We rent sewer inspection equipment to drainage contractors, whose crews are rarely gentle with it. We need a tethered pipe inspection crawler robot to run on the reels and consoles we already own.

1. Volume: 200 crawlers a year.
2. It works in round sewers of 300 to 1000 mm bore, and can put the lens on the pipe's axis in bores up to 700 mm.
3. One person refits it on site between the smallest and largest bores in 20 minutes with hand tools.
4. Length up to 950 mm without the tether's bend guard, width up to 420 mm, mass up to 30 kg. It hangs from one hook.
5. It pulls 100 N of tether drag up a 1 in 5 gradient. Speed is at least 20 m/min in bores from 450 mm and 15 m/min below. It crosses joints offset by 20 mm.
6. The camera looks at least 100 degrees either side of straight ahead and turns round the pipe's axis without end. The picture stays level as its height changes. Full height takes 15 s at most.
7. Nothing drops or rolls away when the reel's stop button cuts the supply.
8. Crews can size a crack on screen, see behind while reversing, and find the crawler from the street with 512 Hz receivers.
9. IP68 at 5 m depth, in sewage and grit, with a leak warning.
10. Supply: 48 V DC, 12 A at most, 240 W in steady running, with data on the same pair. The 11 mm tether ends in a 4-pin plug, shell size 18. Its socket has a 35 mm square flange with holes on a 27 mm square.
11. A dead crawler is dragged back with 500 N on the tether, and the plug carries none of it.
12. A damaged wheel or camera head comes off as a unit.
13. Price up to 16,000 euros without reel and console.
14. The maker should be an ordinary machine builder with milling, turning, sheet metal, welding and electronics assembly, and with outside suppliers for castings, mouldings, gears, heat treatment and coatings.

## Design

**What the pipe asks for**

I budget 24 kg. On a 1 in 5 gradient the weight pulls back 24 x 9.81 x 0.196 = 46 N, so with the tether the wheels must push 146 N. For joints taken at speed I allow 3 g on two wheels, which is 353 N each.

**Two sets of wheels**

One wheel size can't cover the range. A 200 mm pneumatic tyre on a 312 mm track needs about 400 mm of bore just to exist. Small wheels alone, 132 mm across, leave the raised lens 6 mm short of the axis in a 700 mm pipe, and 14 mm under the belly on a flat floor.

So six small wheels stay on for good, and four large ones bolt outside the corner wheels. On small wheels the wheel discs come closest to the wall beside the treads, 144 mm from the axis of a 300 mm pipe. On large wheels the middle pair hangs 34 mm above a flat floor and meets a hump before the belly does. Tracks would need their own tensioners and a second set for large pipes.

**One motor a side**

Six wheel motors would mean six gearheads and encoders, which the price won't carry, and a wheel in the air would waste its share. Instead, one 73 W, 48 V gear motor a side turns the middle axle through a 20:40 bevel pair. Five spur gears, module 2 with 40 teeth, link the three axles at 160 mm pitch. The two 42 mm motors lie side by side with 2 mm between them.

The gearhead's 6 N m gives 6 x 2 x 0.92 = 11 N m a side, or 220 N at the large tyres against the 146 N needed. At the 20 N m peak, all on one end wheel, a tooth carries 20 / 0.04 = 500 N. Over 6 mm of face that is about 107 MPa in bending, easy for 42CrMo4. The flanks press at about 680 MPa, so the heat treatment has to be chosen for that. The bevel pinion takes about 11 N m at that peak and has still to be rated.

The tyre's centre overhangs the outer axle bearing by 74 mm, and the bearings stand 29.5 mm apart. The outer one therefore takes 3.5 times the wheel load: 1.24 kN at 3 g. A 6202 has a static rating of 3.75 kN. I put it in a boss that reaches into the wheel hub, which keeps the overhang short.

**Raising the lens by 245 mm**

A single-stage mast with that stroke won't fit into a 300 mm pipe, where only 194 mm lies above the axles. A parallelogram of 330 mm arms folds over the body and keeps the picture level. It swings from 2 to 51 degrees, and the nose is scooped out to take the folded head.

I estimate head and carrier at 5 kg. Folded, they ask 5 x 9.81 x 0.33 = 16 N m, and the arms nearly 2 more. Two 60 N gas struts give back 4.5 N m there, with a lever of 38 mm.

A linear actuator in the struts' place would need about 470 N and a driven rod sliding in grit. I choose a worm inside the sealed block, turning a bronze sector of a 35-tooth wheel. The motor's 2 N m gives 2 x 35 x 0.45 = 31 N m. With a 5 degree lead angle and a 400:1 gearhead behind it, the worm should hold without a brake. Near the top the struts push harder than the load, so the worm's bearings take thrust both ways.

**A head that turns without end**

Roll and tilt share one 16 mm gear motor type, through 22:56 gears and a 12:30 belt. Each gives about 0.9 N m and 30 degrees a second. Crews will twist the head by hand, so each driven wheel sits between friction linings under disc springs and slips at 1.5 N m. On roll that is 162 N x 0.35 x 13 mm x 2 faces. Home switches read magnets on the driven side, so a slip loses nothing lasting.

Tilt has stops at 112 degrees each way, and the controller keeps 2 degrees off them. Two lasers 64 mm apart put a scale in the picture.

**Keeping sewage out**

Five metres of water is 0.49 bar. Hull and head are each filled with gas to 0.6 bar, so a leak blows outwards, and pressure sensors on the boards report the fall. A fill made at 20 °C sinks to 0.52 bar at 5 °C, so the filling pressure must be set by temperature. Rotating seals run on hardened stainless: 420 for axles, lift shaft, trunnions and the roll sleeve. Covers close on O-rings with their screws outside the seal.

**Milled housings, spun rims**

At 200 a year I mill the housings from 6061-T6 and anodise them. A casting would save metal, but nearly every face is a bearing seat, a seal or a joint and would be milled anyway, after paying for patterns and chasing porosity. The shapes follow from that: pockets open to one side, with corner radii that a cutter can reach.

The rim halves are spun from 1.2 mm steel over one mandrel. Small tyres are moulded rubber, to be given corundum grit in their treads. A coating supplier is to set the same grit in flexible polyurethane on the large ones. The locating coil's cover is acetal, because metal would damp its 512 Hz field. One axis board serves both carrier and fork, which also helps the price.

**Tether, cables and towing**

Two 2.5 mm steel ropes run from a clamp on the tether to eyes in the tail, and come taut before the plug does. In a bend one eye may carry all 500 N. The wall behind its hole is 2.5 mm long and 8 mm thick, or 18.9 mm2 after the edge's chamfer, so it sees 500 / (2 x 18.9) = 13 MPa in shear, where 6061-T6 bears about 200.

A 10 mm cable takes 12 V, control bus and Ethernet from the lift block to a plug behind the carrier. Capsule slip rings pass power and data on through roll and tilt, so no lead twists.

**Building and mending it**

Axles, gears and motors go into the hull first, then side covers, tail and boards. The lift is built on the deck, whose leads are long enough to plug in over the open bay. Linkage and head, handle and guard, wheels and tether follow.

A large wheel comes off inflated with four M8 screws. Behind it, five M4 screws release its adapter, and shorter ones take their place. The camera head leaves the roll spindle by four M3 screws and its internal plugs. The lift cable unplugs if the whole carrier must go. The folding handle has a notch that centres the lowering hook. A latch on the deck turns over the handle's brace and holds it folded. As the tail leaves the street, about 0.6 of the weight hangs on the bow, and the latch bears 27 x 9.81 x 0.6 x 0.36 / 0.3 = 191 N. That puts at most 0.8 kN on its M4 screw.

**Check against the brief**

- Bores: met. The lens can reach 404 mm above the invert in a 700 mm pipe, where the axis is at 350. In 1000 mm it stays about 110 mm below the axis.
- Refit: to be timed. It is 56 screw operations, many of them M4.
- Size: met, at 824 mm to the end of the plug shell and 366 mm over the tyres, or about 380 with a new tyre's rubber whiskers.
- Mass: met on the 24 kg budget. The milled housings may bring it nearer 27 kg, so it must be weighed.
- Hook: provided. Hung level, the crawler would have to be tipped over an open shaft to pass a 600 mm cover. So the latch holds the handle folded, and the crawler hangs tail up. The balance is to be tested.
- Pull: the motors meet it. Grip needs a friction of about 0.63, to be tested on slime. Slime seldom gives plain rubber that much, so the treads need hard grit, which isn't in the model yet.
- Speed: met, 24 to 26 m/min on large wheels, depending on which part of the tread carries, and 17 on small.
- Offset joints: the belly clears 20 mm by at least 6. Climbing is to be tested.
- Camera: met, 110 degrees each way, endless roll, level picture, full height in 11 s.
- Supply cut: missed. The worm should hold the lift, which is to be tested, but only friction in the motors and gearheads holds the wheels, which may creep. Each drive motor needs a brake that springs shut without current but slips when a dead crawler is dragged back. The bay leaves 17 mm at most behind the motors, so a brake that thin or a shorter motor has still to be found.
- Crack sizing, rear view and locating: provided by lasers, rear camera and coil. The locating range is to be tested.
- IP68 and leak warning: to be tested.
- Power: to be measured. Drives 182 W, modem 4 W and the 12 V side about 54 W make 240 W, with no margin. The lift's 12 W are in that sum but not in steady running, as it moves for 11 s at a time, so the brakes' few watts fit in their place. All peaks together are estimated at 9.3 A.
- Tether interface: the socket is met, with 4 pins in shell size 18, a 35 mm flange and holes on a 27 mm square. Data is open: the buyer has yet to say which protocol the reels and consoles use, and the modem must match it.
- Towing: the eyes are ample. The clamp's grip is to be tested.
- Units that come off whole: met, but a changed head must be filled with gas again.
- Price: not costed. Two drive motors, shared boards and head motors, no casting tools and one rim mandrel serve it.
- Maker: met but for the rims, as a shop that spins them has to be found. The rest is milling, turning, sheet metal, welding and board assembly, with gears, mouldings, hardening and coatings from suppliers.

The lift is the weak spot in rough handling. A 10 g drop would put 5 x 98 x 0.33 / 0.035 = 4.6 kN on the worm. A person leaning 250 N on the lowered face would put about 1.6 kN on each lower arm, 34 mm out on its pin, enough to open the pin's shoulder. The crawler must be lowered, not dropped, and the head is not a step. Crews will do both, so rough handling is a need still missed. The guard hoop needs a rest under the folded head that leads such loads into the hull; its stiffness and the head's room to roll have to be worked out.

The model that follows has no brakes, head rest or tread grit yet. All three must be in it before release.

design.py (build123d, millimetres) builds the pieces and their assembly, and ends with product, the parts list, where each made piece names the folder of its shop programs. Its other words: bodies: what moves as one, the first standing still; joins: how the copies of a body hold; joints: a tree, each at 0 in the pose drawn; stops: copies that meet at the end of a range; loops: pins that close a linkage; couples: gears, screws, belts and cables; rolls: how it runs on the floor; cables: drawn only; order: each copy with the way it comes from, and how far; show: about six seconds of the product at work; along: threaded on before the wire is fixed; yearly: how many are made in a year; spec: the ratings, loads, sizes and flows of such a product; drives: what moves each axis; tools: tool points with their payload. Part 1 of 5:

FILE: design.py
"""Six-wheel sewer inspection crawler with a parallelogram lift and a roll-and-tilt camera head."""

import math
from collections import defaultdict
from contextlib import contextmanager
from functools import cache

from build123d import *


# ---- Standard parts
PITCH = {2: 0.4, 2.5: 0.45, 3: 0.5, 4: 0.7, 5: 0.8, 6: 1.0, 8: 1.25}  # ISO metric coarse
CLEAR = {2: 2.4, 2.5: 2.9, 3: 3.4, 4: 4.5, 5: 5.5, 6: 6.6, 8: 9}  # ISO 273 medium
CAP_HEAD = {2: 3.8, 2.5: 4.5, 3: 5.5, 4: 7, 5: 8.5, 6: 10, 8: 13}  # ISO 4762
SOCKET = {2: 1.5, 2.5: 2, 3: 2.5, 4: 3, 5: 4, 6: 5, 8: 6}
BEARINGS = {683: (3, 7, 3), 688: (8, 16, 5), 6002: (15, 32, 9), 6202: (15, 35, 11), 6802: (15, 24, 5), 6805: (25, 37, 7), 6902: (15, 28, 7), 6903: (17, 30, 7),
            7000: (10, 26, 8), 7902: (15, 28, 7)}  # bore, outside, width
WORM_BEARINGS = (7000, 7902)  # angular contact, face to face
CIRCLIPS = {10: (9.6, 1), 15: (14.3, 1), 20: (19, 1.2)}  # DIN 471: groove, thickness
KEY_DEPTH = {3: (1.8, 1.4), 5: (3, 2.3), 6: (3.5, 2.8)}  # DIN 6885: depth in the shaft, in the hub
GROOVE = {1: (1.4, 0.75), 1.5: (2, 1.15), 2: (2.6, 1.55)}  # O-ring cord: groove width, depth
SHAFT_D, BEARING_W = BEARINGS[6902][::2]
BEARING_LIP = 24  # a shoulder that bears on the outer ring only
SHAFT_SEAL, ROLL_SEAL = (15, 26, 7), (28, 40, 7)  # DIN 3760 seats; each seal has one lip against the water and one against the fill
TILT_SEAL = (15, 19.9, 2.2)  # the split groove of a double-acting PTFE rotary seal, which an O-ring presses on the shaft: shaft, root, width
TILT_SEAL_RINGS = (1.05, 1.78)  # the PTFE ring's wall, and the O-ring's cord
DISC_SPRINGS = {4: (8, 4.2, 0.4, 0.6), 10: (20, 10.2, 0.5, 1.15), 20: (31.7, 20.4, 0.4, 1.1)}  # by shaft: outside, bore, thickness, free height
PLAY, TIGHT, FLOAT = 0.04, 0.012, 0.2  # on the shaft of a slip fit, and of a ground light press fit; end float between two bearings
SEATS = {n: outside - 0.02 for n, (_, outside, _) in BEARINGS.items()}  # N7: the rings have a shoulder on one side only
BEARING_SEAT, PINION_SEAT, LIFT_SEAT, ROLL_BEARING_SEAT, TILT_BEARING_SEAT = (SEATS[n] for n in (6902, 6903, 6903, 6805, 6802))
WORM_SEAT, PULLEY_BEARING_SEAT, BRIDGE_SEAT = (BEARINGS[n][1] - 0.01 for n in (7000, 688, 683))  # M7
PIN_PRESS = 0.02  # a pressed dowel's hole is reamed so much under size

# ---- Body: x forward from the middle axle, z up from the axles
AXLE_Z, AXLE_PITCH = 100, 160
AXLES = (-AXLE_PITCH, 0, AXLE_PITCH)
IDLERS = (-AXLE_PITCH / 2, AXLE_PITCH / 2)
TAIL_X, HULL_REAR, DECK_FRONT, NOSE_X = -246, -216, 196, 245
HULL_Y, BODY_Y, HULL_Z, DECK_Z = 70, 78, 52, 60
SHOULDER_Y, KEEL = 61, 5  # where the 45 degree shoulders start on the deck; the lower chamfer
NOSE_STEP, NOSE_TOP, NOSE_LOW, CHIN_R = 212, 39, -34, 12
SCOOP_Z, SCOOP_R, SCOOP_INNER_R, SCOOP_EDGE = 18, 47, 36.5, 4
SCOOP_EDGE_END, RUN_OUT_R, COVER_EDGE, DECK_EDGE = 220, 9.5, 2, 2.5  # the scoop's chamfer runs out short of the lugs
STRUT_FOOT, LUG_R, DECK_GAP = (204, 70), 8, 0.4
BAY_REAR, BAY_FRONT, BAY_Y, BAY_FLOOR, BAY_R = -202, 189, 46, -48, 10.5
LEDGE_Y, LEDGE_Z, LEDGE_GAPS = 25, -39, ((-168, -50), (-38, 174))  # the boards' ledges
BOARD_HOLES = [(x, y) for x in (-173, -45) for y in (-30, 30)]
REAR_WINDOW = (44, -35, 36)  # half width, bottom, top
CASE_Y, CASE_R, CASE_FRONT, CASE_WEB, WAIST_Z, WAIST_R = 60, 45, 230, 48.5, 42, 9  # gear case
CASE_WALL = CASE_WEB - BAY_Y  # towards the bay and the scoop
NOSE_BORE = (200, -35, 15)  # x, z, diameter: lightens the nose from each gear case
AXLE_BEARINGS = {x: (6002, 6202) if x else (6902, 6902) for x in AXLES}  # inner, outer: they bear 1070 N on a large wheel
INNER_BEARING_Y, OUTER_BEARING_Y = 48, 87.5  # their far faces
AXLE_COLLAR = (20, 5)  # the 6202's abutment: diameter, length
BOSS_STEP, BOSS_Y, BOSS_WALL, COVER_WALL = 90, 96, 3.5, 2.8  # the covers' bosses reach into the wheel hubs
AXLE_SEAL_Y = BOSS_Y - SHAFT_SEAL[2] - FLOAT
WAISTS = [(k * AXLE_PITCH / 4, z) for k in (-3, -1, 1, 3) for z in (-WAIST_Z, WAIST_Z)] + [(CASE_FRONT - 4, z) for z in (-38, 38)]
COVER_SCREWS = WAISTS + [(-202, -36), (-202, 36), (CASE_FRONT + 8, 10)]
DECK_SCREWS = [(x, y) for x in (-191, -96, -1, 93, 182) for y in (-56, 56)] + [(-194, 0), (189.5, 0)]
TAIL_SCREWS = [(y, z) for y in (-61, -22, 22, 61) for z in (-45, 45.5)]
VALVE_X = -172

# ---- Tail
TETHER_Z, SOCKET_X, SOCKET_SPIGOT = -18, -232, 24
SOCKET_FLANGE, SOCKET_PAD, SOCKET_SEAL = (35, 3), (19, -222.5), 27  # side, thickness; the inner pad's half width and face; the O-ring's bore
SOCKET_SCREWS = [(y, z) for y in (-13.5, 13.5) for z in (-13.5, 13.5)]  # MIL-DTL-5015 shell 18
TAIL_ROOM, TAIL_FLOOR = (59, -36, 37), -225
TAIL_LAMPS, TAIL_CAMERA = [(-42, 20), (42, 20)], (0, 22)
RETAINER_SCREWS = [(y, z) for y in (-18, 18) for z in (13, 30)]
TOW_EYE = (-240, -22)
SONDE_X, SONDE_Y, SONDE_TOP = (-243, -217), 52, 72
SONDE_SCREWS = [(-224, y) for y in (-44, 0, 44)]
SONDE_COIL, SONDE_WIRE, POTTING_L = (-234, 9, 64), (-234, 11), 15  # the potted coil's x, diameter, length; its lead's hole, which is potted too
LAMP_D, LAMP_L, GLASS_T, LAMP_OPENING, REAR_CAMERA_D = 32, 16, 3, 28, 20
LAMP_ROOM = 0.5  # behind the glasses of tail and flood lamps, so that no screw clamps them
SHELL_X, SHELL_D, SHELL_L, SHELL_CONE, SHELL_TIP = -268, 54, 64, 22, 24
PLUG_NECK, GUARD_D, GUARD_L, GUARD_SEAT, TETHER_D = 26, 19, 196, 24, 11
SHELL_SCREWS, SHELL_SCREW_R, SHELL_SET_SCREW, SHELL_SET_ANGLES, SCREW_GRIP = (9, 33), 20, 18, (-35, 35), 6.3
CLAMP_D, CLAMP_L, CLAMP_SCREWS, CLAMP_SCREW_R, SPLIT = 32, 76, (14, 30, 46, 62), 10, 0.5
LINER_D = 13  # a rubber sleeve between clamp and tether
ROPE_D, ROPE_R, ROPE_STOP, STOP_D, STOP_L = 2.5, 11, 17, 6, 10  # a sleeve swaged on each tow rope bears in the clamp
ROPE_SPOT_FACE = 5  # width and depth of the flat on which the rope's hole starts
CLAMP_AT, CLAMP_HEADING = (-599, 169, -84), 116

# ---- Wheel drive
GEAR_M, GEAR_Z, GEAR_Y, GEAR_SEAT = 2, 40, (63, 69), 17
GEAR_SPOKES, GEAR_SPOKE, GEAR_RIM, GEAR_BACKLASH = 5, 5, 65, 0.12
BEVEL_M, BEVEL_Z, BEVEL_FACE, BEVEL_HUB, BEVEL_Y, BEVEL_KEY = 1.5, (20, 40), 10, 25, (24, INNER_BEARING_Y), (25, 45)
MOTOR_Y, MOTOR_D, MOTOR_L, MOTOR_BOSS, MOTOR_PCD = 22, 42, 120, 25, 35
BULKHEAD_X, BULKHEAD_Z, BULKHEAD_NOTCH = (32, 48), 25, (12, 33, 18)
BULKHEAD_FIXING, BULKHEAD_SCREWS = 43, (-20, 20)  # x of its screws and dowels, clear of the middle gears; z of the screws
DOWEL_D, DOWEL_L, DOWEL_Z, DOWEL_DEPTH = 5, 20, 12.5, 6  # one a side, the left above the axles and the right below: they set the mesh
DOWEL_SLOT = 1  # the right one has so much travel in an upright slot of the bulkhead, so that both always go in
MOTOR_X, MOTOR_PLATE_SCREWS = 52, [(y, z) for y in (-7, 7) for z in (-21, 21)]
IDLER_PIN_D, IDLER_PIN_BORE, IDLER_BEARING_Y, AXLE_BORE = 12, 7, 61, (8, 38)

# ---- Wheels: sizes across the robot count from its middle plane
HUB_Y, HUB_D, DISC_D, DISC_T, DISC_RECESS = (88, 118), 56, 62, 5, 26
HUB_SEAT_Y, HUB_RECESS, HUB_FLANGE, HUB_FLANGE_D = BOSS_Y + 1, 51, 3, 72
DISC_PCD, DISC_SCREWS, DISC_CLOCK, DISC_SUNK = 46, 5, 36, 3.5  # these screws tie the hub to the disc, and so to the axle; longer ones take a large wheel's adapter too
SMALL_R, SMALL_TREAD, SMALL_FACE_R, SMALL_GROOVES, SMALL_GROOVE = 66, 102, 36, 20, (6.5, 3)  # the grooves across the tread: count; width, depth
TRACK_Y, TYRE_R, TYRE_PITCHES = 156, 100, 24
RIM_T, RIM_HOLE, RIM_PCD, RIM_FLAT_R, BEAD_R, RIM_R, RIM_W = 1.2, 38, 66, 41, 48, 58, 23
RIM_CLOCK, VALVE_HOLE, VALVE_LEAN = 9, 9, 50  # from the key to a rim screw; the valve's hole in the heel, and its lean from the axle
STUD_PCD, STUD_CLOCK, STUD_L, STUD_FOOT = 71, 19, 8, (6.5, 0.8)  # M5 weld studs, ISO 13918, keep the rim shut when the wheel is off
ADAPTER_NECK, ADAPTER_D, ADAPTER_FLANGE, ADAPTER_SEAT = 56, 83, 143, 130

# ---- Guard and handle
GUARD_BAR, GUARD_R, GUARD_CENTRE, GUARD_Z = (8, 12), 84, 404, -20
GUARD_LAP, GUARD_SCREWS = (235, 272), (241, 253, 265)  # hoop and brackets are halved into one flush bar
NOSE_SCREWS, BRACKET_TIP, GUARD_PLAY = (46, 62), 38, 0.2
HANDLE_PIVOT, HANDLE_BAR, HANDLE_R, HANDLE_CENTRE, HANDLE_END = (78, 70), 10, 91, -195, -64
HANDLE_SCREWS, BRACE_X, BRACE_W, BRACE_T = (-97, -85, -73), -226, 12, 4
LATCH_AT, LATCH_REACH, LATCH_W, LATCH_Z, LATCH_SPRING_ROOM = (-210, 48), 12, 11, (SONDE_TOP + BRACE_T + 0.2, 82), 0.5  # its screw lies outside the deck's O-ring
ROPE_NOTCH, ARCH_R, ARCH_EDGE = (12, 2.5), SMALL_R + 5, 3  # the notch that centres the lowering hook: diameter, depth; the bars' arch over the middle wheels
FORK_Y, FORK_HALF, FORK_SCREWS, PAD_Y, PAD_Z = (78.2, 101.5), 15, ((70.5, 33), (85.5, 33)), 86, (24, 42)

# ---- Lift
UPPER_PIVOT, PIVOT_OFFSET, ARM_L, LIFT_ANGLE, LIFT_LOW = (-111, 97), (39, -17), 330, 51, 2
LOWER_PIVOT = (UPPER_PIVOT[0] + PIVOT_OFFSET[0], UPPER_PIVOT[1] + PIVOT_OFFSET[1])
BLOCK_X, BLOCK_Y, BLOCK_TOP, BLOCK_STEP, BLOCK_SLOPE, BLOCK_FOOT = (-157, 46), 38, 123, 92, (-12, 19), 3.5
BLOCK_REAR_SCREWS = [(-152, y) for y in (-22, 0, 22)]
BLOCK_FOOT_SCREWS = [(-16, -38.5), (-16, 38.5), (47, -36.5), (47, 36.5), (50, 0)]
LIFT_BEARING_Y, CAP_SPIGOT, CAP_D, CAP_T, CAP_PCD = 25, 32, 47, 4, 38.5
LIFT_JOURNAL, SECTOR_SEAT, LIFT_COLLAR = BEARINGS[6903][0], 20, 23  # the shaft steps down from its collar, so that nothing is driven over a seal's track
SQUARE, SQUARE_CORNERS, SEAL_LEAD_IN = 11, 14, 2  # the shaft's ends, DIN 79, in the arms' clamps: 52 MPa at the lift's peak
WORM_M, WORM_TEETH, WORM_D = 2, 35, 22  # the teeth of a whole wheel, of which a sector is made
SECTOR_TEETH, SECTOR_MIDDLE, SECTOR_W, SECTOR_HUB = 7, 20, 14, (32, 35)  # its middle tooth counts from the key
SECTOR_ROOM, SECTOR_HUB_EDGE = 33, 1.5  # its room behind the axis, so that the folded lift lands on the hull first; the hub's chamfer beside the angle reader
WORM_HELIX = math.degrees(math.asin(WORM_M / WORM_D))
WORM_LEAD = round(math.pi * WORM_M / math.cos(math.radians(WORM_HELIX)), 3)
SECTOR_R, SECTOR_RIM, THROAT_R, WORM_BACKLASH = WORM_TEETH * WORM_LEAD / math.pi / 2, 38, 10, 0.2  # pitch and outside radius
THROAT_CENTRE = SECTOR_R + WORM_M - 0.1 + THROAT_R
WORM_Z = UPPER_PIVOT[1] - round(WORM_D / 2 + SECTOR_R, 2)
WORM_THREAD, WORM_REAR, WORM_FRONT = (-13, 13), -22, 27  # along the worm from the sector's axis: the thread, the two bearings
WORM_COLLAR = (19, 8)  # the 7902's abutment: diameter, length
CRADLE_X, CRADLE_Y, CRADLE_Z = (-143, -73), 22, (34, 69)
TROUGH_Y, TROUGH_FLOOR, TROUGH_WALL = 14.5, 36, 3  # the worm dips in the cradle's grease
CRADLE_SCREWS = [(x, y) for x in (-138, -78.5) for y in (-18.5, 18.5)]
MAGNET_RING, READER, READER_GAP = (29, 4), (16, 32), 1  # the lift's angle sensor: the ring's diameter and width, the reader's width and height
READER_SCREWS = [(UPPER_PIVOT[0] + x, 64) for x in (-5, 5)]
FLANGE_T, FLANGE_HALF, FLANGE_SCREW, LIFT_MOTOR_D, LIFT_MOTOR_L, LIFT_MOTOR_PCD = 5, 17, 13, 28, 86, 19
UPPER_Y, ROOT_Y, CRANK, LOWER_Y, STRUT_Y, STRUT_PIN = (39, 47), (50, 68), (36, 84), (69, 77), 58, (130, 7)
ROOT_END, ROOT_HALF, CLAMP_SCREW_X, SLIT, SLIT_END, UPPER_R, LOWER_R = -24, 15, -14, 2, 12, 13, 14
ARM_EDGE = 1
BUSH = (10, 12, 9, 18)  # bore, outside, length, flange
PIN_D, WASHER_D, WASHER_T, EYE_T, EYE_HOLE = 14, 22, 5, 8, 8
STRUT_TUBE, STRUT_ROD, STRUT_BODY, STRUT_STROKE, STRUT_RESERVE = 20, 8, (22, 157), 92, 3
PIN_THREADS, PIN_TAPPED = {8: (10.5, 2), 6: (7.8, 1.6)}, 12.4  # length and relief of a pin's thread; depth of the M8 holes

# ---- Carrier: from the upper arms' top pivot
CARRIER_Y, BACK_X, CARRIER_X, NECK_FRONT, LAMP_FRONT, BEZEL_T, BEZEL_SUNK = 35, -10, 16, 60, 94, 8, 3
CROWN_Z, LOBE, LOBE_R, ROLL_Z = 27, (39, -5), 21, -91
FLOODS, FLOOD_WIRE = [(-35, -2), (35, -2)], (24, 1.5)
SIDE_RIBS, SIDE_RIB_W, EARS, EAR_D, RIB_ROOT = [(-63, -2), (63, -2)], 13, [(-39, -25), (39, -25)], 9, 3.2
NECK_EDGE, PIVOT_PAD, PIVOT_PAD_Y = 4, 26, 39  # the chamfer beside the crown; the pad under each lower pin: width, face
BEZEL_SCREWS = SIDE_RIBS + EARS + [(-20, 20), (20, 20), (0, -12)]
CROWN_SCREWS, CROWN_SCALLOP = [(-30, 17), (0, 22), (30, 17)], 18
BACK_SCREWS = [(k * y, z) for k in (-1, 1) for y, z in ((30, -40), (30, -76), (22, -113))]
HEAD_VALVE, BACK_WALL = (-14, -60), 3
CROWN_BORES = [(-10, 2), (10, 2), (0, -8)]  # lighten the lamp housing
NECK_BORES, NECK_BORE = (0, 20, 40, 140, 160, 180, 200, 250, 270, 290, 340), (24.7, 7, 34)  # lighten the neck: angles round the roll axis; radius, diameter, depth
PLUG_Z, PLUG_BOSS, LIFT_CABLE_D = -5, 10, 10
ROOM_Y, ROOM_Z, ROOM_FLOOR, MOUTH_Y, BACK_SEAL, LAMP_WALL = 17, (-48, 10), 42, 28.5, 2.5, 11
ROLL_M, ROLL_TEETH, ROLL_GEAR_W, ROLL_PINION_X = 0.8, (22, 56), 6, (7.5, 12.5)
ROLL_PINION_BORE = (3.04, 0.5)  # diameter, depth of the flat
BRIDGE_W, BRIDGE_GAP, BRIDGE_BAR = 11, 21, (8.8, 12.5)  # the bridge over the pinion: width, room between its legs, its bar from the motor's face
ROLL_MOTOR_Z = ROLL_Z + ROLL_M * sum(ROLL_TEETH) / 2
SMALL_MOTOR_D, SMALL_MOTOR_L, PLATE_T, PLATE_SCREW, FACE_SCREW = 16, 40, 2, 14.5, 5.5
ROLL_BEARINGS, SLIP_X, SLIP_PCD, HOME_R = (16, 45), -3, 19, 18
ROTOR_D, ROTOR_SLEEVE, SLEEVE_LOBE, SLEEVE_GRIP = 7, (11, 5), 3.5, 0.3  # the slip ring's rotor; its sleeve's ring and thickness
SLIP_SCREWS = [(SLIP_PCD / 2 * math.cos(math.radians(a)), SLIP_PCD / 2 * math.sin(math.radians(a))) for a in (30, 150, 270)]
AXIS_BOARD, AXIS_BOARD_Z, SPACER_L, BOARD_T = (32, 50), -19, 4, 1.6
HEAD_BOARD_SCREWS = [(0, 21), (-12, -21), (12, -21)]
SIDE_LAMP, SIDE_LAMP_X, SIDE_LAMP_D, SIDE_LAMP_L = (80, -58), 50, 40, 44
BRACKET_SCREWS = [(x, SIDE_LAMP[1] + z) for x in (39, 53) for z in (-18, 18)]

# ---- Head: z from the roll axis; the pod's x from the tilt axis
HEAD_X, THROAT_X, TILT_X, HEAD_R, CHEEK_Y, CHEEK_R, COVER_R = 70, 128, 194, 54, (39.5, 50), 32, 61
SPINDLE_FLANGE, SPINDLE_PCD, SPINDLE_BORE, HEAD_ROOM_R, HEAD_FLOOR = (98, 6), 90, 14, 38, 96
FORK_HOLLOW_X, FORK_WALL = (81, 95), 3.5  # the barrel is hollowed behind its flange
CHEEK_SCREWS = [(x, z) for x in (78, 137, 196) for z in (-27, 27)] + [(TILT_X + 27, 0), (76, 0)]
BELT_PITCH, BELT_C, PULLEYS, BELT_Y, BELT_TAKE_UP = 3, 85.1, (12, 30), (49, 56.5), 1
CHEEK_FLOOR, MOUNT_Y, TILT_MOTOR_Y, TILT_HOME, COVER_ROOM, COVER_CHANNEL = 49, 42.5, 33.5, -21, 3.5, (20, 58.5)
TILT_SEAL_Y, SEAL_BORE = CHEEK_Y[0] + 1, SHAFT_D + 0.4  # the seal lies between a lip of the cheek and a ring under the bearing
RETAINER_Y = (TILT_SEAL_Y + TILT_SEAL[2], CHEEK_FLOOR - BEARINGS[6802][2])
MOUNT_D, MOUNT_SCREWS = 20, [(-14, 0), (14, 0)]
TRUNNION_BORE, GAS_BORE, TRUNNION_NOSE, TRUNNION_SEAT, TRUNNION_STEP, TRUNNION_RING, RING_LEAD_IN = 6, 4, 13, 14, 32.5, 29.5, 0.4
TRUNNION_COLLAR = (17.5, CHEEK_FLOOR + 0.4)  # it bears on the inner ring only
STOP_R, STOP_PIN, STOP_ARM, STOP_ARM_Y = 15.5, (3, 8), (17.5, 5), (TRUNNION_COLLAR[1], 51)  # the pins' radius, diameter and length; the arm's reach and width
CAPSULE, CAPSULE_ROTOR = (6.5, 14), (3.5, 53.6)  # the slip ring in the left trunnion: diameter, length; its rotor's diameter and end
HOLDER_X, HOLDER_W, HOLDER_Y, HOLDER_HOLE, HOLDER_SCREWS = (-23, -13), 14, (51.5, 53), 6, [(-18, -4), (-18, 4)]  # the arm that holds that rotor still
CAMERA_Y, CAMERA_SOCKET_X, CAMERA_SOCKET_Z = 21, -40, 6  # the camera's half width, and the mouths of the two sockets on its left
VIDEO_PLUG, VIDEO_PLUG_Z = (5, 14, 7), 31
HOME_WIRE = (121, 15)
POD_Y, POD_Z, POD_BACK_R, POD_R, POD_FLANGE, POD_FRONT, FACE_X = 38.5, 38, 63, 55, 3, 22, 39
POD_BACK_EDGE = 2  # the chamfers of the pod's back clear the round corners of the fork's throat
FACE_EDGE, FACE_POCKET, FACE_POCKET_X, LED_MOUTH = 6, 6.5, 25, 0.8  # the bezel's facets; the width and floor of its screw pockets
FACE_BOARD_X = 25  # the floor of the recess in the bezel's back
POD_ROOM, POD_RECESS, POD_NOOK = (-50, 27, 32), (12, 29, 46), (-55, 27, 22)  # floor, half width, half height or radius
TILT_ANGLE, TILT_REACH = 9, 112
POD_RIBS, RIB_PITCH, TRUNNION_SCREW_Y = 6, 9, 35.5
FACE_SCREWS = [(k * 35.5, z) for k in (-1, 1) for z in (-38, -14, 14, 38)] + [(y, z) for y in (-10, 10) for z in (-51, 51)]
FACE_LEDS, LASERS, LED_D, LASER_D, LASER_L = [(y, z) for y in (-17, 17) for z in (-38, 38)], [(0, -32), (0, 32)], 14, 6, 10.5
LASER_GLASS, LASER_OPENING, LASER_X = (7, 2), 5, 36
LED_GLASS, LED_X = (16, 3), 32.5  # each glass lies behind a lip of the bezel, with an O-ring round its rim and a sleeve at its back
GLASS_ROOM = 0.2  # between each glass and its sleeve, for the scatter of its thickness
LASER_BACK = LASER_X - GLASS_ROOM - LASER_L
WINDOW_D, WINDOW_OPENING, WINDOW_X, COVER_BEVEL = 50, 42, 37, 4
FACE_BOARD_SCREWS = [(y, z) for y in (-23, 23) for z in (-22, 22)]
CAMERA_SCREWS = [(y, z) for y in (-17, 17) for z in (-18, 18)]
CAMERA_PLATE_SCREWS = [(y, z) for y in (-12, 12) for z in (-37, 37)]
MAIN_BOARD, MODEM_GAP = (136, 80), 20
MAIN_PLUGS = {"supply": (-60, 0), "modem": (-51, 22), "sonde": (-62, 11), "lamp": (-62, 20), "camera": (-58, -11), "drive": (61, 18), "lift": (62, 0), "head": (54, 0), "angle": (47.5, 0)}
AXIS_PLUGS = {"supply": (0, 12.5), "onward": (0, -10), "motor": (0, -19), "home": (-11, -9), "lamp": (9.5, 20)}
FACE_PLUG, LASER_PLUGS = (23, 12), [(0, -38), (0, 38)]

# ---- Slip clutches: the roll gear and the tilt pulley each lie between two linings (friction 0.35) under disc springs, and slip at 1.5 N m
CLUTCH_PLATE_T, LINING_T, CLUTCH_FLAT, CLUTCH_PLAY, SPRING_BITE = 1.5, 0.5, 1.5, 0.1, 0.08
ROLL_SEAT, ROLL_CLUTCH_D, ROLL_SPRING_ROOM = 20, 32, 1  # two springs nested: 162 N at a radius of 13
TILT_SEAT, TILT_CLUTCH_D, TILT_SPRING_ROOM = 10, 22, 0.65  # one spring: 254 N at a radius of 8.3
ROLL_SHOULDER = CARRIER_X - FLOAT / 2
ROLL_GEAR_X = tuple(ROLL_SHOULDER - CLUTCH_PLATE_T - LINING_T - w for w in (ROLL_GEAR_W, 0))
HOME_PLATE_X = ROLL_GEAR_X[0] - LINING_T - CLUTCH_PLATE_T
ROLL_CLIP_X = HOME_PLATE_X - ROLL_SPRING_ROOM - CIRCLIPS[ROLL_SEAT][1]  # the flank of the groove that takes the springs' force
TILT_PULLEY_Y, PULLEY_WEB = (49.5, BELT_Y[1]), (51.1, 53.1)
TILT_PLATE_Y = PULLEY_WEB[1] + LINING_T
TILT_CLIP_Y = TILT_PLATE_Y + CLUTCH_PLATE_T + TILT_SPRING_ROOM + CIRCLIPS[TILT_SEAT][1]

X, Y, Z = Vector(1, 0, 0), Vector(0, 1, 0), Vector(0, 0, 1)
WAY = {"x": X, "y": Y, "z": Z}
CUT, KEEP = Mode.SUBTRACT, Mode.INTERSECT
UP, DOWN = (Align.CENTER, Align.CENTER, Align.MIN), (Align.CENTER, Align.CENTER, Align.MAX)


# ---- Features. A sketch across x reads (y, z), across y (x, z), across z (x, y).
def across(axis, at):
    return {"x": Plane.YZ.offset(at), "y": Plane.XZ.offset(-at), "z": Plane.XY.offset(at)}[axis]


def prism(sketch, axis, start, end, mode=Mode.ADD):
    extrude(across(axis, min(start, end)) * sketch, amount=abs(end - start), dir=WAY[axis], mode=mode)


def outline(points, radius=0):
    with BuildSketch() as shape:
        area = sum(a[0] * b[1] - a[1] * b[0] for a, b in zip(points, [*points[1:], points[0]]))
        Polygon(*(points if area > 0 else points[::-1]), align=None)
        if radius:
            fillet(shape.vertices(), radius)
    return shape.sketch


def panel(u0, u1, v0, v1, radius=0):
    return outline([(u0, v0), (u1, v0), (u1, v1), (u0, v1)], radius)


def symmetric(half, radius=0):
    return outline([*half, *((-u, v) for u, v in half[::-1])], radius)


def discs(points, d):
    with BuildSketch() as shape:
        with Locations(*points):
            Circle(d / 2)
    return shape.sketch


def slot(a, b, width):
    with BuildSketch() as shape:
        with Locations(((a[0] + b[0]) / 2, (a[1] + b[1]) / 2)):
            SlotCenterToCenter(math.dist(a, b), width, rotation=math.degrees(math.atan2(b[1] - a[1], b[0] - a[0])))
    return shape.sketch


def corners(sketch):
    """The sketch's vertices at which two edges meet at an angle."""
    found = []
    for v in sketch.vertices():
        ways = [e % end for e in sketch.edges() for end in (0, 1) if (e @ end - Vector(v)).length < 1e-5]
        if len(ways) == 2 and ways[0].cross(ways[1]).length > 0.02:
            found.append(v)
    return found


def blend(parts, radius, less=(), within=None):
    """Sketches joined, others taken away, and every corner rounded."""
    with BuildSketch() as shape:
        for part in parts:
            add(part)
        for part in less:
            add(part, mode=CUT)
        if within:
            add(within, mode=KEEP)
        if radius:
            fillet(corners(shape.sketch_local), radius)
    return shape.sketch


def rounded(sketch, radius, *points):
    """The sketch with only its corners at these points rounded."""
    with BuildSketch() as shape:
        add(sketch)
        fillet([min(shape.vertices(), key=lambda v: math.dist((v.X, v.Y), p)) for p in points], radius)
    return shape.sketch


def grown(sketch, amount):
    return Sketch([Face(sketch.face().outer_wire().offset_2d(amount))])


def ring(count, diameter, start=0):
    return [polar(diameter / 2, start + 360 * k / count) for k in range(count)]


def polar(r, degrees):
    return r * math.cos(math.radians(degrees)), r * math.sin(math.radians(degrees))


def spots(axis, points, at, out=1):
    """Places on a face, each with its z pointing out of that face."""
    plane = across(axis, at)
    return [Location(Plane(plane.from_local_coords(p), x_dir=plane.x_dir, z_dir=WAY[axis] * out)) for p in points]


def drill(places, d, depth):
    with Locations(*places):
        Cylinder(d / 2, depth, align=DOWN, mode=CUT)


def mouth(places, d, size):
    """A 45 degree lead-in at a bore of diameter d."""
    with Locations(*places):
        Cone(d / 2, d / 2 + size, size, align=DOWN, mode=CUT)


def seat(places, d, depth):
    drill(places, d, depth)
    mouth(places, d, 0.5)


def tap(places, d, depth):
    drill(places, d, depth)
    drill(places, d - PITCH[d], depth + 2 * PITCH[d])


def dowel_hole(places, d, depth):
    """Reamed, with the drill run on for the reamer's lead."""
    drill(places, d, depth)
    drill(places, d - 0.3, depth + 1.5)


def countersink(places, d, depth):
    drill(places, CLEAR[d], depth)
    mouth(places, CLEAR[d], (2.24 * d - CLEAR[d]) / 2)


def counterbore(places, d, depth, sunk):
    drill(places, CLEAR[d], depth)
    drill(places, math.ceil(2 * CAP_HEAD[d] + 0.5) / 2, sunk)


def groove(line, axis, at, out, cord):
    """An O-ring's groove in a face, along the outline of the sketch."""
    width, depth = GROOVE[cord]
    prism(blend([grown(line, width / 2)], 0, less=[grown(line, -width / 2)]), axis, at, at - out * depth, CUT)


def turned(points, edge=0.0, mode=Mode.ADD):
    """Revolves (diameter, z) points about z. Square outer corners get a chamfer of edge, or of a point's third number."""
    flat = [Vector(p[0] / 2, p[1]) for p in points]
    sense = sum(a.cross(b).Z for a, b in zip(flat, flat[1:] + flat[:1]))
    broken = []
    for k, p in enumerate(flat):
        back, on = flat[k - 1] - p, flat[(k + 1) % len(flat)] - p
        size = points[k][2] if len(points[k]) > 2 else edge
        if size and p.X > 0 and abs(back.dot(on)) < 1e-6 and on.cross(back).Z * sense > 0 and min(back.length, on.length) > 1.9 * size:
            broken += [p + back.normalized() * size, p + on.normalized() * size]
        else:
            broken.append(p)
    revolve(Plane.XZ * outline([(p.X, p.Y) for p in broken]), Axis.Z, mode=mode)


def steps(start, *lengths, bore=0):
    """The profile of a stepped shaft from z = start: (diameter, end), and a chamfer's size if it isn't the usual one."""
    points = [(bore, start)]
    for d, end, *edge in lengths:
        points += [(d, points[-1][1], *edge), (d, end, *edge)]
    return points + [(bore, points[-1][1])]


def keyseat(d, width, start, end):
    """A DIN 6885 keyseat on the +x side of a shaft along z."""
    prism(slot((0, start + width / 2), (0, end - width / 2), width), "x", d / 2 - KEY_DEPTH[width][0], d, CUT)


def keyway(d, width):
    return panel(0, d / 2 + KEY_DEPTH[width][1], -width / 2, width / 2)


def flatted(d, flat):
    """A round section with one flat on its +x side."""
    return blend([discs([(0, 0)], d)], 0, within=panel(-d, d / 2 - flat, -d, d))


def diamond(flats, radius=0):
    """A square that stands on its corner."""
    return outline(ring(4, flats * math.sqrt(2)), radius)


def gland_bore(glass, cord):
    """The bore that squeezes an O-ring on the rim of a glass."""
    return glass + 2 * GROOVE[cord][1]


def flank(module, teeth, backlash):
    """(radius, half angle of the tooth in radians) up a 20 degree involute flank."""
    r = module * teeth / 2
    base = r * math.cos(math.radians(20))
    involute = lambda q: math.tan(math.acos(base / q)) - math.acos(base / q)
    half = (math.pi * module / 2 - backlash) / (2 * r) + involute(r)
    return [(q, half - involute(max(q, base))) for q in (r - 1.25 * module, max(base, r - 0.9 * module), r - 0.1 * module, r + module)]


def teeth_outline(module, teeth, backlash):
    """A spur gear with a tooth on +x."""
    side = flank(module, teeth, backlash)
    pitch, foot = 2 * math.pi / teeth, 0.2 * module / side[0][0]
    side[0] = (side[0][0], side[0][1] + foot)
    with BuildSketch() as gear:
        with BuildLine():
            for k in range(teeth):
                rise, fall = ([polar(r, math.degrees(k * pitch + way * a)) for r, a in side] for way in (-1, 1))
                Line(rise[0], rise[1])
                ThreePointArc(*rise[1:])
                Line(rise[3], fall[3])
                ThreePointArc(*fall[:0:-1])
                Polyline(fall[1], fall[0], polar(side[0][0], math.degrees((k + 1) * pitch - side[0][1])))
        make_face()
    return gear.sketch


def edges_at(builder, axis, at):
    """The outer edges of the largest flat face at that place."""
    faces = [f for f in builder.faces().filter_by(across(axis, at)) if abs(f.center().dot(WAY[axis]) - at) < 1e-4]
    return max(faces, key=lambda f: f.area).outer_wire().edges()


# ---- Body
def body_side():
    side = [(HULL_REAR, -HULL_Z), (NOSE_X - HULL_Z - NOSE_LOW, -HULL_Z), (NOSE_X, NOSE_LOW), (NOSE_X, NOSE_TOP), (NOSE_STEP, DECK_Z), (HULL_REAR, DECK_Z)]
    return rounded(outline(side), CHIN_R, side[2])


def body_section():
    return symmetric([(BODY_Y - KEEL, -HULL_Z), (BODY_Y, KEEL - HULL_Z), (BODY_Y, DECK_Z + SHOULDER_Y - BODY_Y), (SHOULDER_Y, DECK_Z)])


def gear_case(*bosses, front=CASE_FRONT):
    guard_boss = slot(*((WAISTS[-1][0], z) for z in (-HULL_Z, GUARD_Z)), 2 * WAIST_R + 1)  # it keeps the guard's screw holes blind
    return blend([discs([(AXLES[0], 0)], 2 * CASE_R), panel(AXLES[0], front, -CASE_R, CASE_R)], 9, less=[discs(WAISTS, 2 * WAIST_R), guard_boss, *bosses])


def guard_groove(corner=0):
    """Across the nose; the guard's brackets lie flush in it, and its lower flank is the ledge in the scoop."""
    deep, half = GUARD_BAR[0] + corner, (GUARD_BAR[1] + GUARD_PLAY) / 2
    return panel(NOSE_X - deep, NOSE_X + deep, GUARD_Z - half, GUARD_Z + half, corner)


def case_seal_line():
    return grown(gear_case(), 2.6)


@cache
def bay(rear=BAY_REAR, front=BAY_FRONT):
    """The bay for motors and boards, with a buttress at each end for a deck screw."""
    points = []
    for s, end, wall, (screw, _) in zip((-1, 1), (rear, front), (BAY_REAR, BAY_FRONT), DECK_SCREWS[-2:]):
        tip = screw - s * BAY_R * math.sqrt(2)
        buttress = [(end, tip - end), (tip, 0), (end, end - tip)] if end == wall else []
        points += [(end, -s * BAY_Y), *buttress, (end, s * BAY_Y)]
    return outline(points, BAY_R)


def deck_seal_line():
    return grown(bay(), 3.5)


def scoop(r):
    return slot((0, SCOOP_Z), (0, 150), 2 * r)


def case_pockets(shape, *bosses, radius=0):
    """Lightening pockets in a gear case's wall, between its bosses."""
    return blend([shape], radius, less=[discs([(x, 0) for x in IDLERS], 22), *bosses])


def nose_chamfer(y, out, size, zone):
    """Breaks the edge where the nose's profile meets the face at y, within a zone of the side view."""
    with BuildPart(mode=Mode.PRIVATE) as wedge:
        prism(zone, "y", y - out * size, y)
        extrude(across("y", y - out * size) * body_side(), amount=size, dir=Y * out, taper=45, mode=CUT)
    return wedge.part


NOSE_FACING = 90 - math.degrees(math.atan2(DECK_Z - NOSE_TOP, NOSE_X - NOSE_STEP))  # the way that the nose's slope faces
RUN_OUT = Vector(SCOOP_EDGE_END, NOSE_TOP + (NOSE_X - SCOOP_EDGE_END) / math.tan(math.radians(NOSE_FACING))) + polar(RUN_OUT_R - SCOOP_EDGE, NOSE_FACING)


def scoop_chamfer(s):
    """Carries the scoop's chamfer on up the nose's slope."""
    end, inside = (RUN_OUT.X, RUN_OUT.Y), RUN_OUT - polar(2 * RUN_OUT_R, NOSE_FACING)
    zone = outline([end, (inside.X, inside.Y), (inside.X, SCOOP_Z), (NOSE_X + 1, SCOOP_Z), (NOSE_X + 1, DECK_Z)])
    add(nose_chamfer(s * SCOOP_R, -s, SCOOP_EDGE, zone), mode=CUT)
    mouth(spots("y", [end], s * SCOOP_R, -s), 2 * (RUN_OUT_R - SCOOP_EDGE), SCOOP_EDGE)


@cache
def make_hull():
    with BuildPart() as hull:
        prism(body_side(), "y", -HULL_Y, HULL_Y)
        prism(body_section(), "x", HULL_REAR, NOSE_X, KEEP)
        prism(panel(HULL_REAR, DECK_FRONT, -BODY_Y, BODY_Y), "z", HULL_Z, DECK_Z, CUT)
        foot = outline([(DECK_FRONT, NOSE_TOP), ((NOSE_X + NOSE_STEP) / 2, (NOSE_TOP + DECK_Z) / 2), (NOSE_STEP, DECK_Z), (NOSE_STEP, STRUT_FOOT[1]), (DECK_FRONT, STRUT_FOOT[1])])
        lug = blend([discs([STRUT_FOOT], 2 * LUG_R), rounded(foot, 8.5, (NOSE_STEP, DECK_Z))], 0)
        prism(lug, "y", -UPPER_Y[1], UPPER_Y[1])
        # The scoop takes the folded head.
        prism(scoop(SCOOP_INNER_R), "x", DECK_FRONT, NOSE_X, CUT)
        prism(scoop(SCOOP_R), "x", NOSE_STEP, NOSE_X, CUT)
        loft([across("x", NOSE_X - SCOOP_EDGE) * scoop(SCOOP_R), across("x", NOSE_X) * scoop(SCOOP_R + SCOOP_EDGE)], ruled=True, mode=CUT)
        for s in (1, -1):
            scoop_chamfer(s)
        prism(guard_groove(), "y", -HULL_Y, HULL_Y, CUT)
        # Bay for motors and boards, open to the tail
        prism(bay(), "z", LEDGE_Z, HULL_Z, CUT)
        for gap in LEDGE_GAPS:
            prism(bay(*gap), "z", BAY_FLOOR, LEDGE_Z, CUT)
        prism(panel(BOARD_HOLES[0][0] - 5, 0, -LEDGE_Y, LEDGE_Y, BAY_R), "z", BAY_FLOOR, LEDGE_Z, CUT)
        prism(panel(-REAR_WINDOW[0], *REAR_WINDOW, BAY_R), "x", HULL_REAR, DECK_SCREWS[-2][0] + BAY_R + 1, CUT)
        tap(spots("z", DECK_SCREWS, HULL_Z), 4, 9.5)
        tap(spots("z", BOARD_HOLES, LEDGE_Z), 3, 7)
        tap(spots("x", TAIL_SCREWS, HULL_REAR, -1), 4, 9.5)
        tap(spots("x", [(k * y, GUARD_Z) for k in (-1, 1) for y in NOSE_SCREWS], NOSE_X - GUARD_BAR[0]), 6, 10)
        bulkhead_x = sum(BULKHEAD_X) / 2
        bosses = [slot((bulkhead_x, 0.8 * z), (bulkhead_x, 3 * z), 2 * WAIST_R + 1) for z in BULKHEAD_SCREWS]
        for x in {x for x, y in DECK_SCREWS if y and x > AXLES[0]}:  # under each deck screw, joined to a waist that is near
            waist = min((w for w, _ in WAISTS), key=lambda w: abs(w - x))
            bosses.append(slot((x, WAIST_Z), (waist, WAIST_Z), 2 * WAIST_R + 1) if abs(waist - x) < 30 else discs([(x, WAIST_Z)], 12))
        for s in (1, -1):
            prism(gear_case(), "y", s * CASE_Y, s * HULL_Y, CUT)
            for front, floor in ((CASE_FRONT, SCOOP_R + CASE_WALL), (NOSE_STEP - CASE_WALL, CASE_WEB)):
                prism(case_pockets(gear_case(*bosses, front=front), *(discs([(x, 0)], BEARINGS[n][1] + 8) for x, (n, _) in AXLE_BEARINGS.items())), "y", s * floor, s * CASE_Y, CUT)
            prism(panel(BAY_REAR, BOARD_HOLES[0][0] - 5, s * (LEDGE_Y - 3), s * BAY_Y, BAY_R), "z", BAY_FLOOR, LEDGE_Z, CUT)
            groove(case_seal_line(), "y", s * HULL_Y, s, 2)
            for x, (inner, _) in AXLE_BEARINGS.items():
                seat(spots("y", [(x, 0)], s * CASE_Y, s), SEATS[inner], CASE_Y - INNER_BEARING_Y)
            drill(spots("y", [(x, 0) for x in AXLES], s * CASE_Y, s), BEARING_LIP, CASE_Y - BAY_Y)
            seat(spots("y", [(x, 0) for x in IDLERS], s * CASE_Y, s), IDLER_PIN_D, CASE_Y - BAY_Y)
            counterbore(spots("y", [(BULKHEAD_FIXING, z) for z in BULKHEAD_SCREWS], s * CASE_Y, s), 4, CASE_Y - BAY_Y, 6)
            drill(spots("y", [(BULKHEAD_FIXING, s * DOWEL_Z)], s * CASE_Y, s), DOWEL_D - PIN_PRESS, CASE_Y - BAY_Y)
            tap(spots("y", COVER_SCREWS, s * HULL_Y, s), 4, 9.5)
            drill(spots("y", [NOSE_BORE[:2]], s * CASE_Y, s), NOSE_BORE[2], CASE_Y - 1.5)
            drill(spots("y", [STRUT_FOOT], s * UPPER_Y[1], s), 6, UPPER_Y[1] - SCOOP_INNER_R)
    return hull.part


@cache
def make_side_cover_left():
    axles, floor = [(x, 0) for x in AXLES], BODY_Y - COVER_WALL
    with BuildPart() as cover:
        prism(body_side(), "y", HULL_Y, BODY_Y)
        prism(body_section(), "x", HULL_REAR, NOSE_X, KEEP)
        prism(panel(HULL_REAR, NOSE_X, DECK_Z + SHOULDER_Y - HULL_Y - 1, DECK_Z), "y", HULL_Y, BODY_Y, CUT)
        add(nose_chamfer(BODY_Y, 1, COVER_EDGE, panel(NOSE_STEP, NOSE_X + 1, -HULL_Z, DECK_Z)), mode=CUT)
        prism(guard_groove(3.2), "y", HULL_Y, BODY_Y, CUT)
        for x, (_, outer) in AXLE_BEARINGS.items():
            prism(discs([(x, 0)], BEARINGS[outer][1] + 2 * BOSS_WALL), "y", BODY_Y, BOSS_STEP)
        prism(discs(axles, SHAFT_SEAL[1] + 2 * BOSS_WALL), "y", BOSS_STEP, BOSS_Y)
        prism(panel(HANDLE_PIVOT[0] - FORK_HALF, HANDLE_PIVOT[0] + FORK_HALF, *PAD_Z, 3), "y", BODY_Y, PAD_Y)
        pad = slot((HANDLE_PIVOT[0], PAD_Z[0] + 10), (HANDLE_PIVOT[0], HULL_Z), 23)
        prism(case_pockets(grown(gear_case(), -3), pad, radius=4.5), "y", HULL_Y, floor, CUT)
        for x, (_, outer) in AXLE_BEARINGS.items():
            seat(spots("y", [(x, 0)], floor, -1), SEATS[outer], OUTER_BEARING_Y + FLOAT - floor)
        drill(spots("y", axles, BOSS_Y), BEARING_LIP - 1, BOSS_Y - floor)
        seat(spots("y", axles, BOSS_Y), SHAFT_SEAL[1], BOSS_Y - AXLE_SEAL_Y)
        seat(spots("y", [(x, 0) for x in IDLERS], HULL_Y, -1), SHAFT_D, 4.5)
        countersink(spots("y", COVER_SCREWS, BODY_Y), 4, BODY_Y - HULL_Y)
        tap(spots("y", FORK_SCREWS, PAD_Y), 5, 11.3)
    return cover.part


@cache
def make_side_cover_right():
    with BuildPart() as cover:
        mirror(make_side_cover_left(), about=Plane.XZ)
    return cover.part


def block_seal_line():
    return panel(BLOCK_X[0] + 10, BLOCK_X[1] - 6, 6 - BLOCK_Y, BLOCK_Y - 6, 8)


@cache
def make_deck():
    edge = SHOULDER_Y + DECK_Z - HULL_Z - 1
    with BuildPart() as deck:
        prism(panel(HULL_REAR, DECK_FRONT - DECK_GAP, -edge, edge), "z", HULL_Z, DECK_Z)
        prism(body_section(), "x", HULL_REAR, DECK_FRONT, KEEP)
        prism(panel(CRADLE_X[0] - 1, BLOCK_X[1] - 10, -CRADLE_Y - 6, CRADLE_Y + 6, 5.5), "z", HULL_Z, DECK_Z, CUT)
        # Hollowed from below, but for a rib under each row of screws
        rear, middle, corner, front = sorted({x for x, _ in BLOCK_REAR_SCREWS + BLOCK_FOOT_SCREWS})
        hollows = [panel(BAY_REAR, rear - 5, s * 18, s * BAY_Y, BAY_R) for s in (1, -1)] + [panel(a + 5, b - 5, -BAY_Y, BAY_Y, BAY_R) for a, b in ((rear, middle), (middle, corner))]
        for hollow in (*hollows, bay(front + 5)):
            prism(hollow, "z", HULL_Z, DECK_Z - 3.5, CUT)
        ends = [(DECK_FRONT - DECK_GAP + 0.5, s * (SCOOP_INNER_R - DECK_EDGE)) for s in (1, -1)]  # the front edge is chamfered between the lugs
        loft([across("z", DECK_Z - DECK_EDGE) * slot(*ends, 1), across("z", DECK_Z) * slot(*ends, 1 + 2 * DECK_EDGE)], ruled=True, mode=CUT)
        groove(deck_seal_line(), "z", HULL_Z, -1, 2)
        groove(block_seal_line(), "z", DECK_Z, 1, 2)
        counterbore(spots("z", DECK_SCREWS, DECK_Z), 4, DECK_Z - HULL_Z, 4.2)
        tap(spots("z", BLOCK_REAR_SCREWS + BLOCK_FOOT_SCREWS, DECK_Z), 3, 5.3)
        drill(spots("z", [(VALVE_X, 0)], DECK_Z), 8, DECK_Z - HULL_Z)
        drill(spots("z", [LATCH_AT], DECK_Z), 4, DECK_Z - HULL_Z)
    return deck.part

def tail_seal_line():
    return panel(-TAIL_ROOM[0] - 3, TAIL_ROOM[0] + 3, TAIL_ROOM[1] - 3, TAIL_ROOM[2] + 3, 9)


@cache
def make_tail():
    lip = TAIL_FLOOR - LAMP_L - LAMP_ROOM - GLASS_T
    with BuildPart() as tail:
        prism(body_section(), "x", TAIL_X, HULL_REAR)
        chamfer(edges_at(tail, "x", TAIL_X), 1.5)
        recess = blend([panel(-HULL_Y, HULL_Y, -80, 0), discs([(0, TETHER_Z)], 46)], 5.5)
        prism(recess, "x", TAIL_X, SOCKET_X, CUT)
        room, (pad, pad_x) = panel(-TAIL_ROOM[0], *TAIL_ROOM, 6), SOCKET_PAD
        prism(room, "x", pad_x, HULL_REAR, CUT)
        prism(blend([room], 5.5, less=[panel(-pad, pad, -HULL_Z, TETHER_Z + pad)]), "x", TAIL_FLOOR, pad_x, CUT)  # the pad keeps the socket's screw holes blind
        groove(tail_seal_line(), "x", HULL_REAR, 1, 2)
        for points, d in ((TAIL_LAMPS, LAMP_D), ([TAIL_CAMERA], REAR_CAMERA_D)):
            drill(spots("x", points, TAIL_FLOOR), d + 0.1, TAIL_FLOOR - lip)
            drill(spots("x", points, TAIL_FLOOR), d - 4, TAIL_FLOOR - TAIL_X)
            mouth(spots("x", points, TAIL_X, -1), d - 4, 1)
        seat(spots("x", [(0, TETHER_Z)], SOCKET_X, -1), SOCKET_SPIGOT + 0.2, pad_x - SOCKET_X)
        groove(discs([(0, TETHER_Z)], SOCKET_SEAL + 1.5), "x", SOCKET_X, -1, 1.5)
        tap(spots("x", [(y, TETHER_Z + z) for y, z in SOCKET_SCREWS], SOCKET_X, -1), 3, 6.2)
        tap(spots("x", RETAINER_SCREWS, TAIL_FLOOR), 3, 7)
        counterbore(spots("x", [p for p in TAIL_SCREWS if p[1] > 0], TAIL_X, -1), 4, HULL_REAR - TAIL_X, 18)
        counterbore(spots("x", [p for p in TAIL_SCREWS if p[1] < 0], SOCKET_X, -1), 4, HULL_REAR - SOCKET_X, 4)
        tap(spots("z", SONDE_SCREWS, DECK_Z), 3, 7)
        drill(spots("z", [SONDE_WIRE], DECK_Z), 3.2, 25)
        drill(spots("x", [(SONDE_WIRE[1], TAIL_ROOM[2] - 2.5)], TAIL_FLOOR), 3.2, 10)
        for s in (1, -1):
            drill(spots("y", [TOW_EYE], s * BODY_Y, s), 7, BODY_Y - HULL_Y)
    return tail.part


@cache
def make_tail_retainer():
    """Backs the rear lamps and camera in their seats."""
    with BuildPart() as plate:
        prism(panel(-52, 52, 8, 34, 4), "z", 0, PLATE_T)
        drill(spots("z", RETAINER_SCREWS, PLATE_T), CLEAR[3], PLATE_T)
        drill(spots("z", [*TAIL_LAMPS, TAIL_CAMERA], PLATE_T), 10, PLATE_T)
        prism(panel(SONDE_WIRE[1] - 3, SONDE_WIRE[1] + 3, 31, 35), "z", 0, PLATE_T, CUT)
    return plate.part


@cache
def make_sonde_cover():
    (x0, x1), (coil_x, coil_d, coil_l) = SONDE_X, SONDE_COIL
    with BuildPart() as cover:
        prism(panel(x0, x1, -SONDE_Y, SONDE_Y, 2), "z", DECK_Z, SONDE_TOP)
        prism(outline([(x0, SONDE_TOP - 5), (x0 + 5, SONDE_TOP), (x0, SONDE_TOP)]), "y", -SONDE_Y, SONDE_Y, CUT)
        prism(slot((coil_x, -coil_l / 2 - 1), (coil_x, coil_l / 2 + 1), coil_d + 0.2), "z", DECK_Z, DECK_Z + coil_d + 0.2, CUT)
        counterbore(spots("z", SONDE_SCREWS, SONDE_TOP), 3, SONDE_TOP - DECK_Z, 6)
    return cover.part


# ---- Wheel drive. Turned pieces lie along z, which counts from the robot's middle plane.
MOTORS = [(-MOTOR_Y, 0), (MOTOR_Y, 0)]


@cache
def make_bulkhead():
    """Each pinion runs in two bearings of its own, so that the gearheads give only torque."""
    half, (y0, y1, notch) = BAY_Y - 0.05, BULKHEAD_NOTCH
    with BuildPart() as plate:
        prism(panel(-half, half, -BULKHEAD_Z, BULKHEAD_Z, 2), "x", *BULKHEAD_X)
        for x, out in zip(BULKHEAD_X, (-1, 1)):
            seat(spots("x", MOTORS, x, out), PINION_SEAT, BEARINGS[6903][2])
        drill(spots("x", MOTORS, BULKHEAD_X[1]), BEARING_LIP + 3, BULKHEAD_X[1] - BULKHEAD_X[0])
        tap(spots("x", MOTOR_PLATE_SCREWS, BULKHEAD_X[1]), 4, 9.5)
        for s in (1, -1):
            for k in (1, -1):
                prism(panel(s * y0, s * y1, k * notch, k * 2 * BULKHEAD_Z, 6.5), "x", *BULKHEAD_X, CUT)
            tap(spots("y", [(BULKHEAD_FIXING, z) for z in BULKHEAD_SCREWS], s * half, s), 4, 9.2)
        dowel_hole(spots("y", [(BULKHEAD_FIXING, DOWEL_Z)], half), DOWEL_D, DOWEL_DEPTH)
        ends = [(BULKHEAD_FIXING, k * DOWEL_SLOT / 2 - DOWEL_Z) for k in (1, -1)]
        prism(slot(*ends, DOWEL_D + PLAY), "y", -half, DOWEL_DEPTH + 1 - half, CUT)
    return plate.part


@cache
def make_motor_plate():
    x = BULKHEAD_X[1]
    with BuildPart() as plate:
        prism(symmetric([(11, -BULKHEAD_Z), (41, -18), (41, 18), (11, BULKHEAD_Z)], 4), "x", x, MOTOR_X)
        seat(spots("x", MOTORS, MOTOR_X), MOTOR_BOSS + 0.1, MOTOR_X - x)
        countersink(spots("x", [(y + u, v) for y, _ in MOTORS for u, v in ring(4, MOTOR_PCD, 45)], x, -1), 4, MOTOR_X - x)
        drill(spots("x", MOTOR_PLATE_SCREWS, MOTOR_X), CLEAR[4], MOTOR_X - x)
    return plate.part


GEAR_HUB_Y, GEAR_KEY, WHEEL_KEY = 58, (58, 70), (HUB_SEAT_Y, HUB_SEAT_Y + 20)


def gear_seat(x):
    """The span of the axle at x between its two bearings."""
    inner, outer = (BEARINGS[n][2] for n in AXLE_BEARINGS[x])
    return INNER_BEARING_Y + inner, OUTER_BEARING_Y - outer


def axle(x, inner_end):
    y0, y1 = gear_seat(x)
    middle = [(GEAR_SEAT - PLAY, y1 - AXLE_COLLAR[1]), (AXLE_COLLAR[0], y1)] if x else [(GEAR_SEAT - PLAY, y1)]
    with BuildPart() as shaft:
        turned(steps(*inner_end, (SHAFT_D, y0), *middle, (SHAFT_D, BOSS_Y, 0), (SHAFT_D - PLAY, HUB_Y[1], 0.8)), 0.4)
        keyseat(GEAR_SEAT, 5, *GEAR_KEY)
        keyseat(SHAFT_D, 5, *WHEEL_KEY)
        tap(spots("z", [(0, 0)], HUB_Y[1]), 6, 13)
        if len(inner_end) > 1:
            keyseat(SHAFT_D, 5, *BEVEL_KEY)
        else:
            drill(spots("z", [(0, 0)], inner_end[0], -1), *AXLE_BORE)
    return shaft.part


def clip_seat(d, face, way):
    """Where a circlip's groove begins and ends beside a face."""
    return sorted((face, face + way * (CIRCLIPS[d][1] + 0.1)))


@cache
def make_axle():
    return axle(AXLE_PITCH, [INNER_BEARING_Y - 0.5])


@cache
def make_drive_axle():
    g0, g1 = clip_seat(SHAFT_D, BEVEL_Y[0], -1)
    return axle(0, [g0 - 2, (SHAFT_D - PLAY, g0), (CIRCLIPS[SHAFT_D][0], g1, 0), (SHAFT_D - PLAY, BEVEL_Y[1], 0)])


@cache
def make_idler_pin():
    g0, g1 = clip_seat(SHAFT_D, IDLER_BEARING_Y + BEARING_W, 1)
    with BuildPart() as pin:
        turned(steps(CASE_Y - 12, (IDLER_PIN_D - PLAY, CASE_Y), (19, IDLER_BEARING_Y, 0), (SHAFT_D, g0), (CIRCLIPS[SHAFT_D][0], g1, 0), (SHAFT_D - PLAY, HULL_Y + 4), bore=IDLER_PIN_BORE), 0.4)
    return pin.part


def spur_gear(hub, start):
    prism(teeth_outline(GEAR_M, GEAR_Z, GEAR_BACKLASH), "z", *GEAR_Y)
    turned(steps(start, (hub, GEAR_Y[0], 0)))
    spokes = [slot((0, 0), end, GEAR_SPOKE) for end in ring(GEAR_SPOKES, 2 * GEAR_RIM)]
    prism(blend([discs([(0, 0)], GEAR_RIM)], 3.5, less=[discs([(0, 0)], hub + 2), *spokes]), "z", *GEAR_Y, CUT)


@cache
def make_axle_gear():
    with BuildPart() as gear:
        spur_gear(26, GEAR_HUB_Y)
        seat(spots("z", [(0, 0)], GEAR_Y[1]), GEAR_SEAT, 20)
        prism(keyway(GEAR_SEAT, 5), "z", GEAR_HUB_Y, GEAR_Y[1], CUT)
    return gear.part


@cache
def make_idler_gear():
    with BuildPart() as gear:
        spur_gear(34, IDLER_BEARING_Y)
        seat(spots("z", [(0, 0)], IDLER_BEARING_Y, -1), BEARING_SEAT, BEARING_W)
        drill(spots("z", [(0, 0)], GEAR_Y[1]), BEARING_LIP + 1, 8)
    return gear.part


# ---- Wheels
DISC_HOLES, RIM_SCREWS = ring(DISC_SCREWS, DISC_PCD, DISC_CLOCK), ring(4, RIM_PCD, RIM_CLOCK)


@cache
def make_wheel_hub():
    with BuildPart() as hub:
        turned(steps(HUB_Y[0], (HUB_FLANGE_D, HUB_Y[0] + HUB_FLANGE), (HUB_D, HUB_Y[1]), bore=SHAFT_D), 0.5)  # knurled under the small tyre
        prism(keyway(SHAFT_D, 5), "z", *HUB_Y, CUT)
        tap(spots("z", DISC_HOLES, HUB_Y[1]), 4, 9.5)
        drill(spots("z", ring(DISC_SCREWS, 38), HUB_Y[1]), 12, HUB_Y[1] - HUB_Y[0])
        drill(spots("z", [(0, 0)], HUB_Y[0], -1), HUB_RECESS, HUB_SEAT_Y - HUB_Y[0])
        mouth(spots("z", [(0, 0)], HUB_SEAT_Y, -1), SHAFT_D, 0.5)
        prism(blend([discs([(0, 0)], HUB_RECESS)], 0, less=[discs([(0, 0)], 25)]), "z", HUB_SEAT_Y, HUB_Y[1] - 13, CUT)
    return hub.part


@cache
def make_small_tyre():
    back, front = HUB_Y[0] + HUB_FLANGE, HUB_Y[1] + 0.4  # the disc squeezes it
    (wide, deep), sleeve = SMALL_GROOVE, HUB_D + 11
    with BuildPart() as grooves:
        turned([(2 * (SMALL_R - deep), back), (2 * (SMALL_R - deep) - 1.5, front), (2 * SMALL_R + 2, front), (2 * SMALL_R + 2, back)])
        with BuildSketch():
            with PolarLocations(SMALL_R, SMALL_GROOVES):
                Rectangle(4 * deep, wide)
        extrude(amount=front, mode=KEEP)
    with BuildPart() as tyre:
        hollow = [(sleeve, back), (sleeve + 2, back + 18), (78, back + 18), (115, back + 7), (118, back)]
        turned([(HUB_D - 1.6, back), *hollow, (2 * SMALL_R, back), (2 * SMALL_R - 0.4, SMALL_TREAD), (2 * SMALL_FACE_R, front), (HUB_D - 1.3, front)])
        add(grooves.part, mode=CUT)
    return tyre.part


@cache
def make_wheel_disc():
    y0, y1 = HUB_Y[1], HUB_Y[1] + DISC_T
    with BuildPart() as disc:
        turned([(CLEAR[6], y0, 0), (DISC_D, y0), (DISC_D, y1), (DISC_RECESS, y1), (DISC_RECESS, y1 - 1.5), (CLEAR[6], y1 - 1.5, 0)], 0.3)
        counterbore(spots("z", DISC_HOLES, y1), 4, DISC_T, DISC_SUNK)
    return disc.part
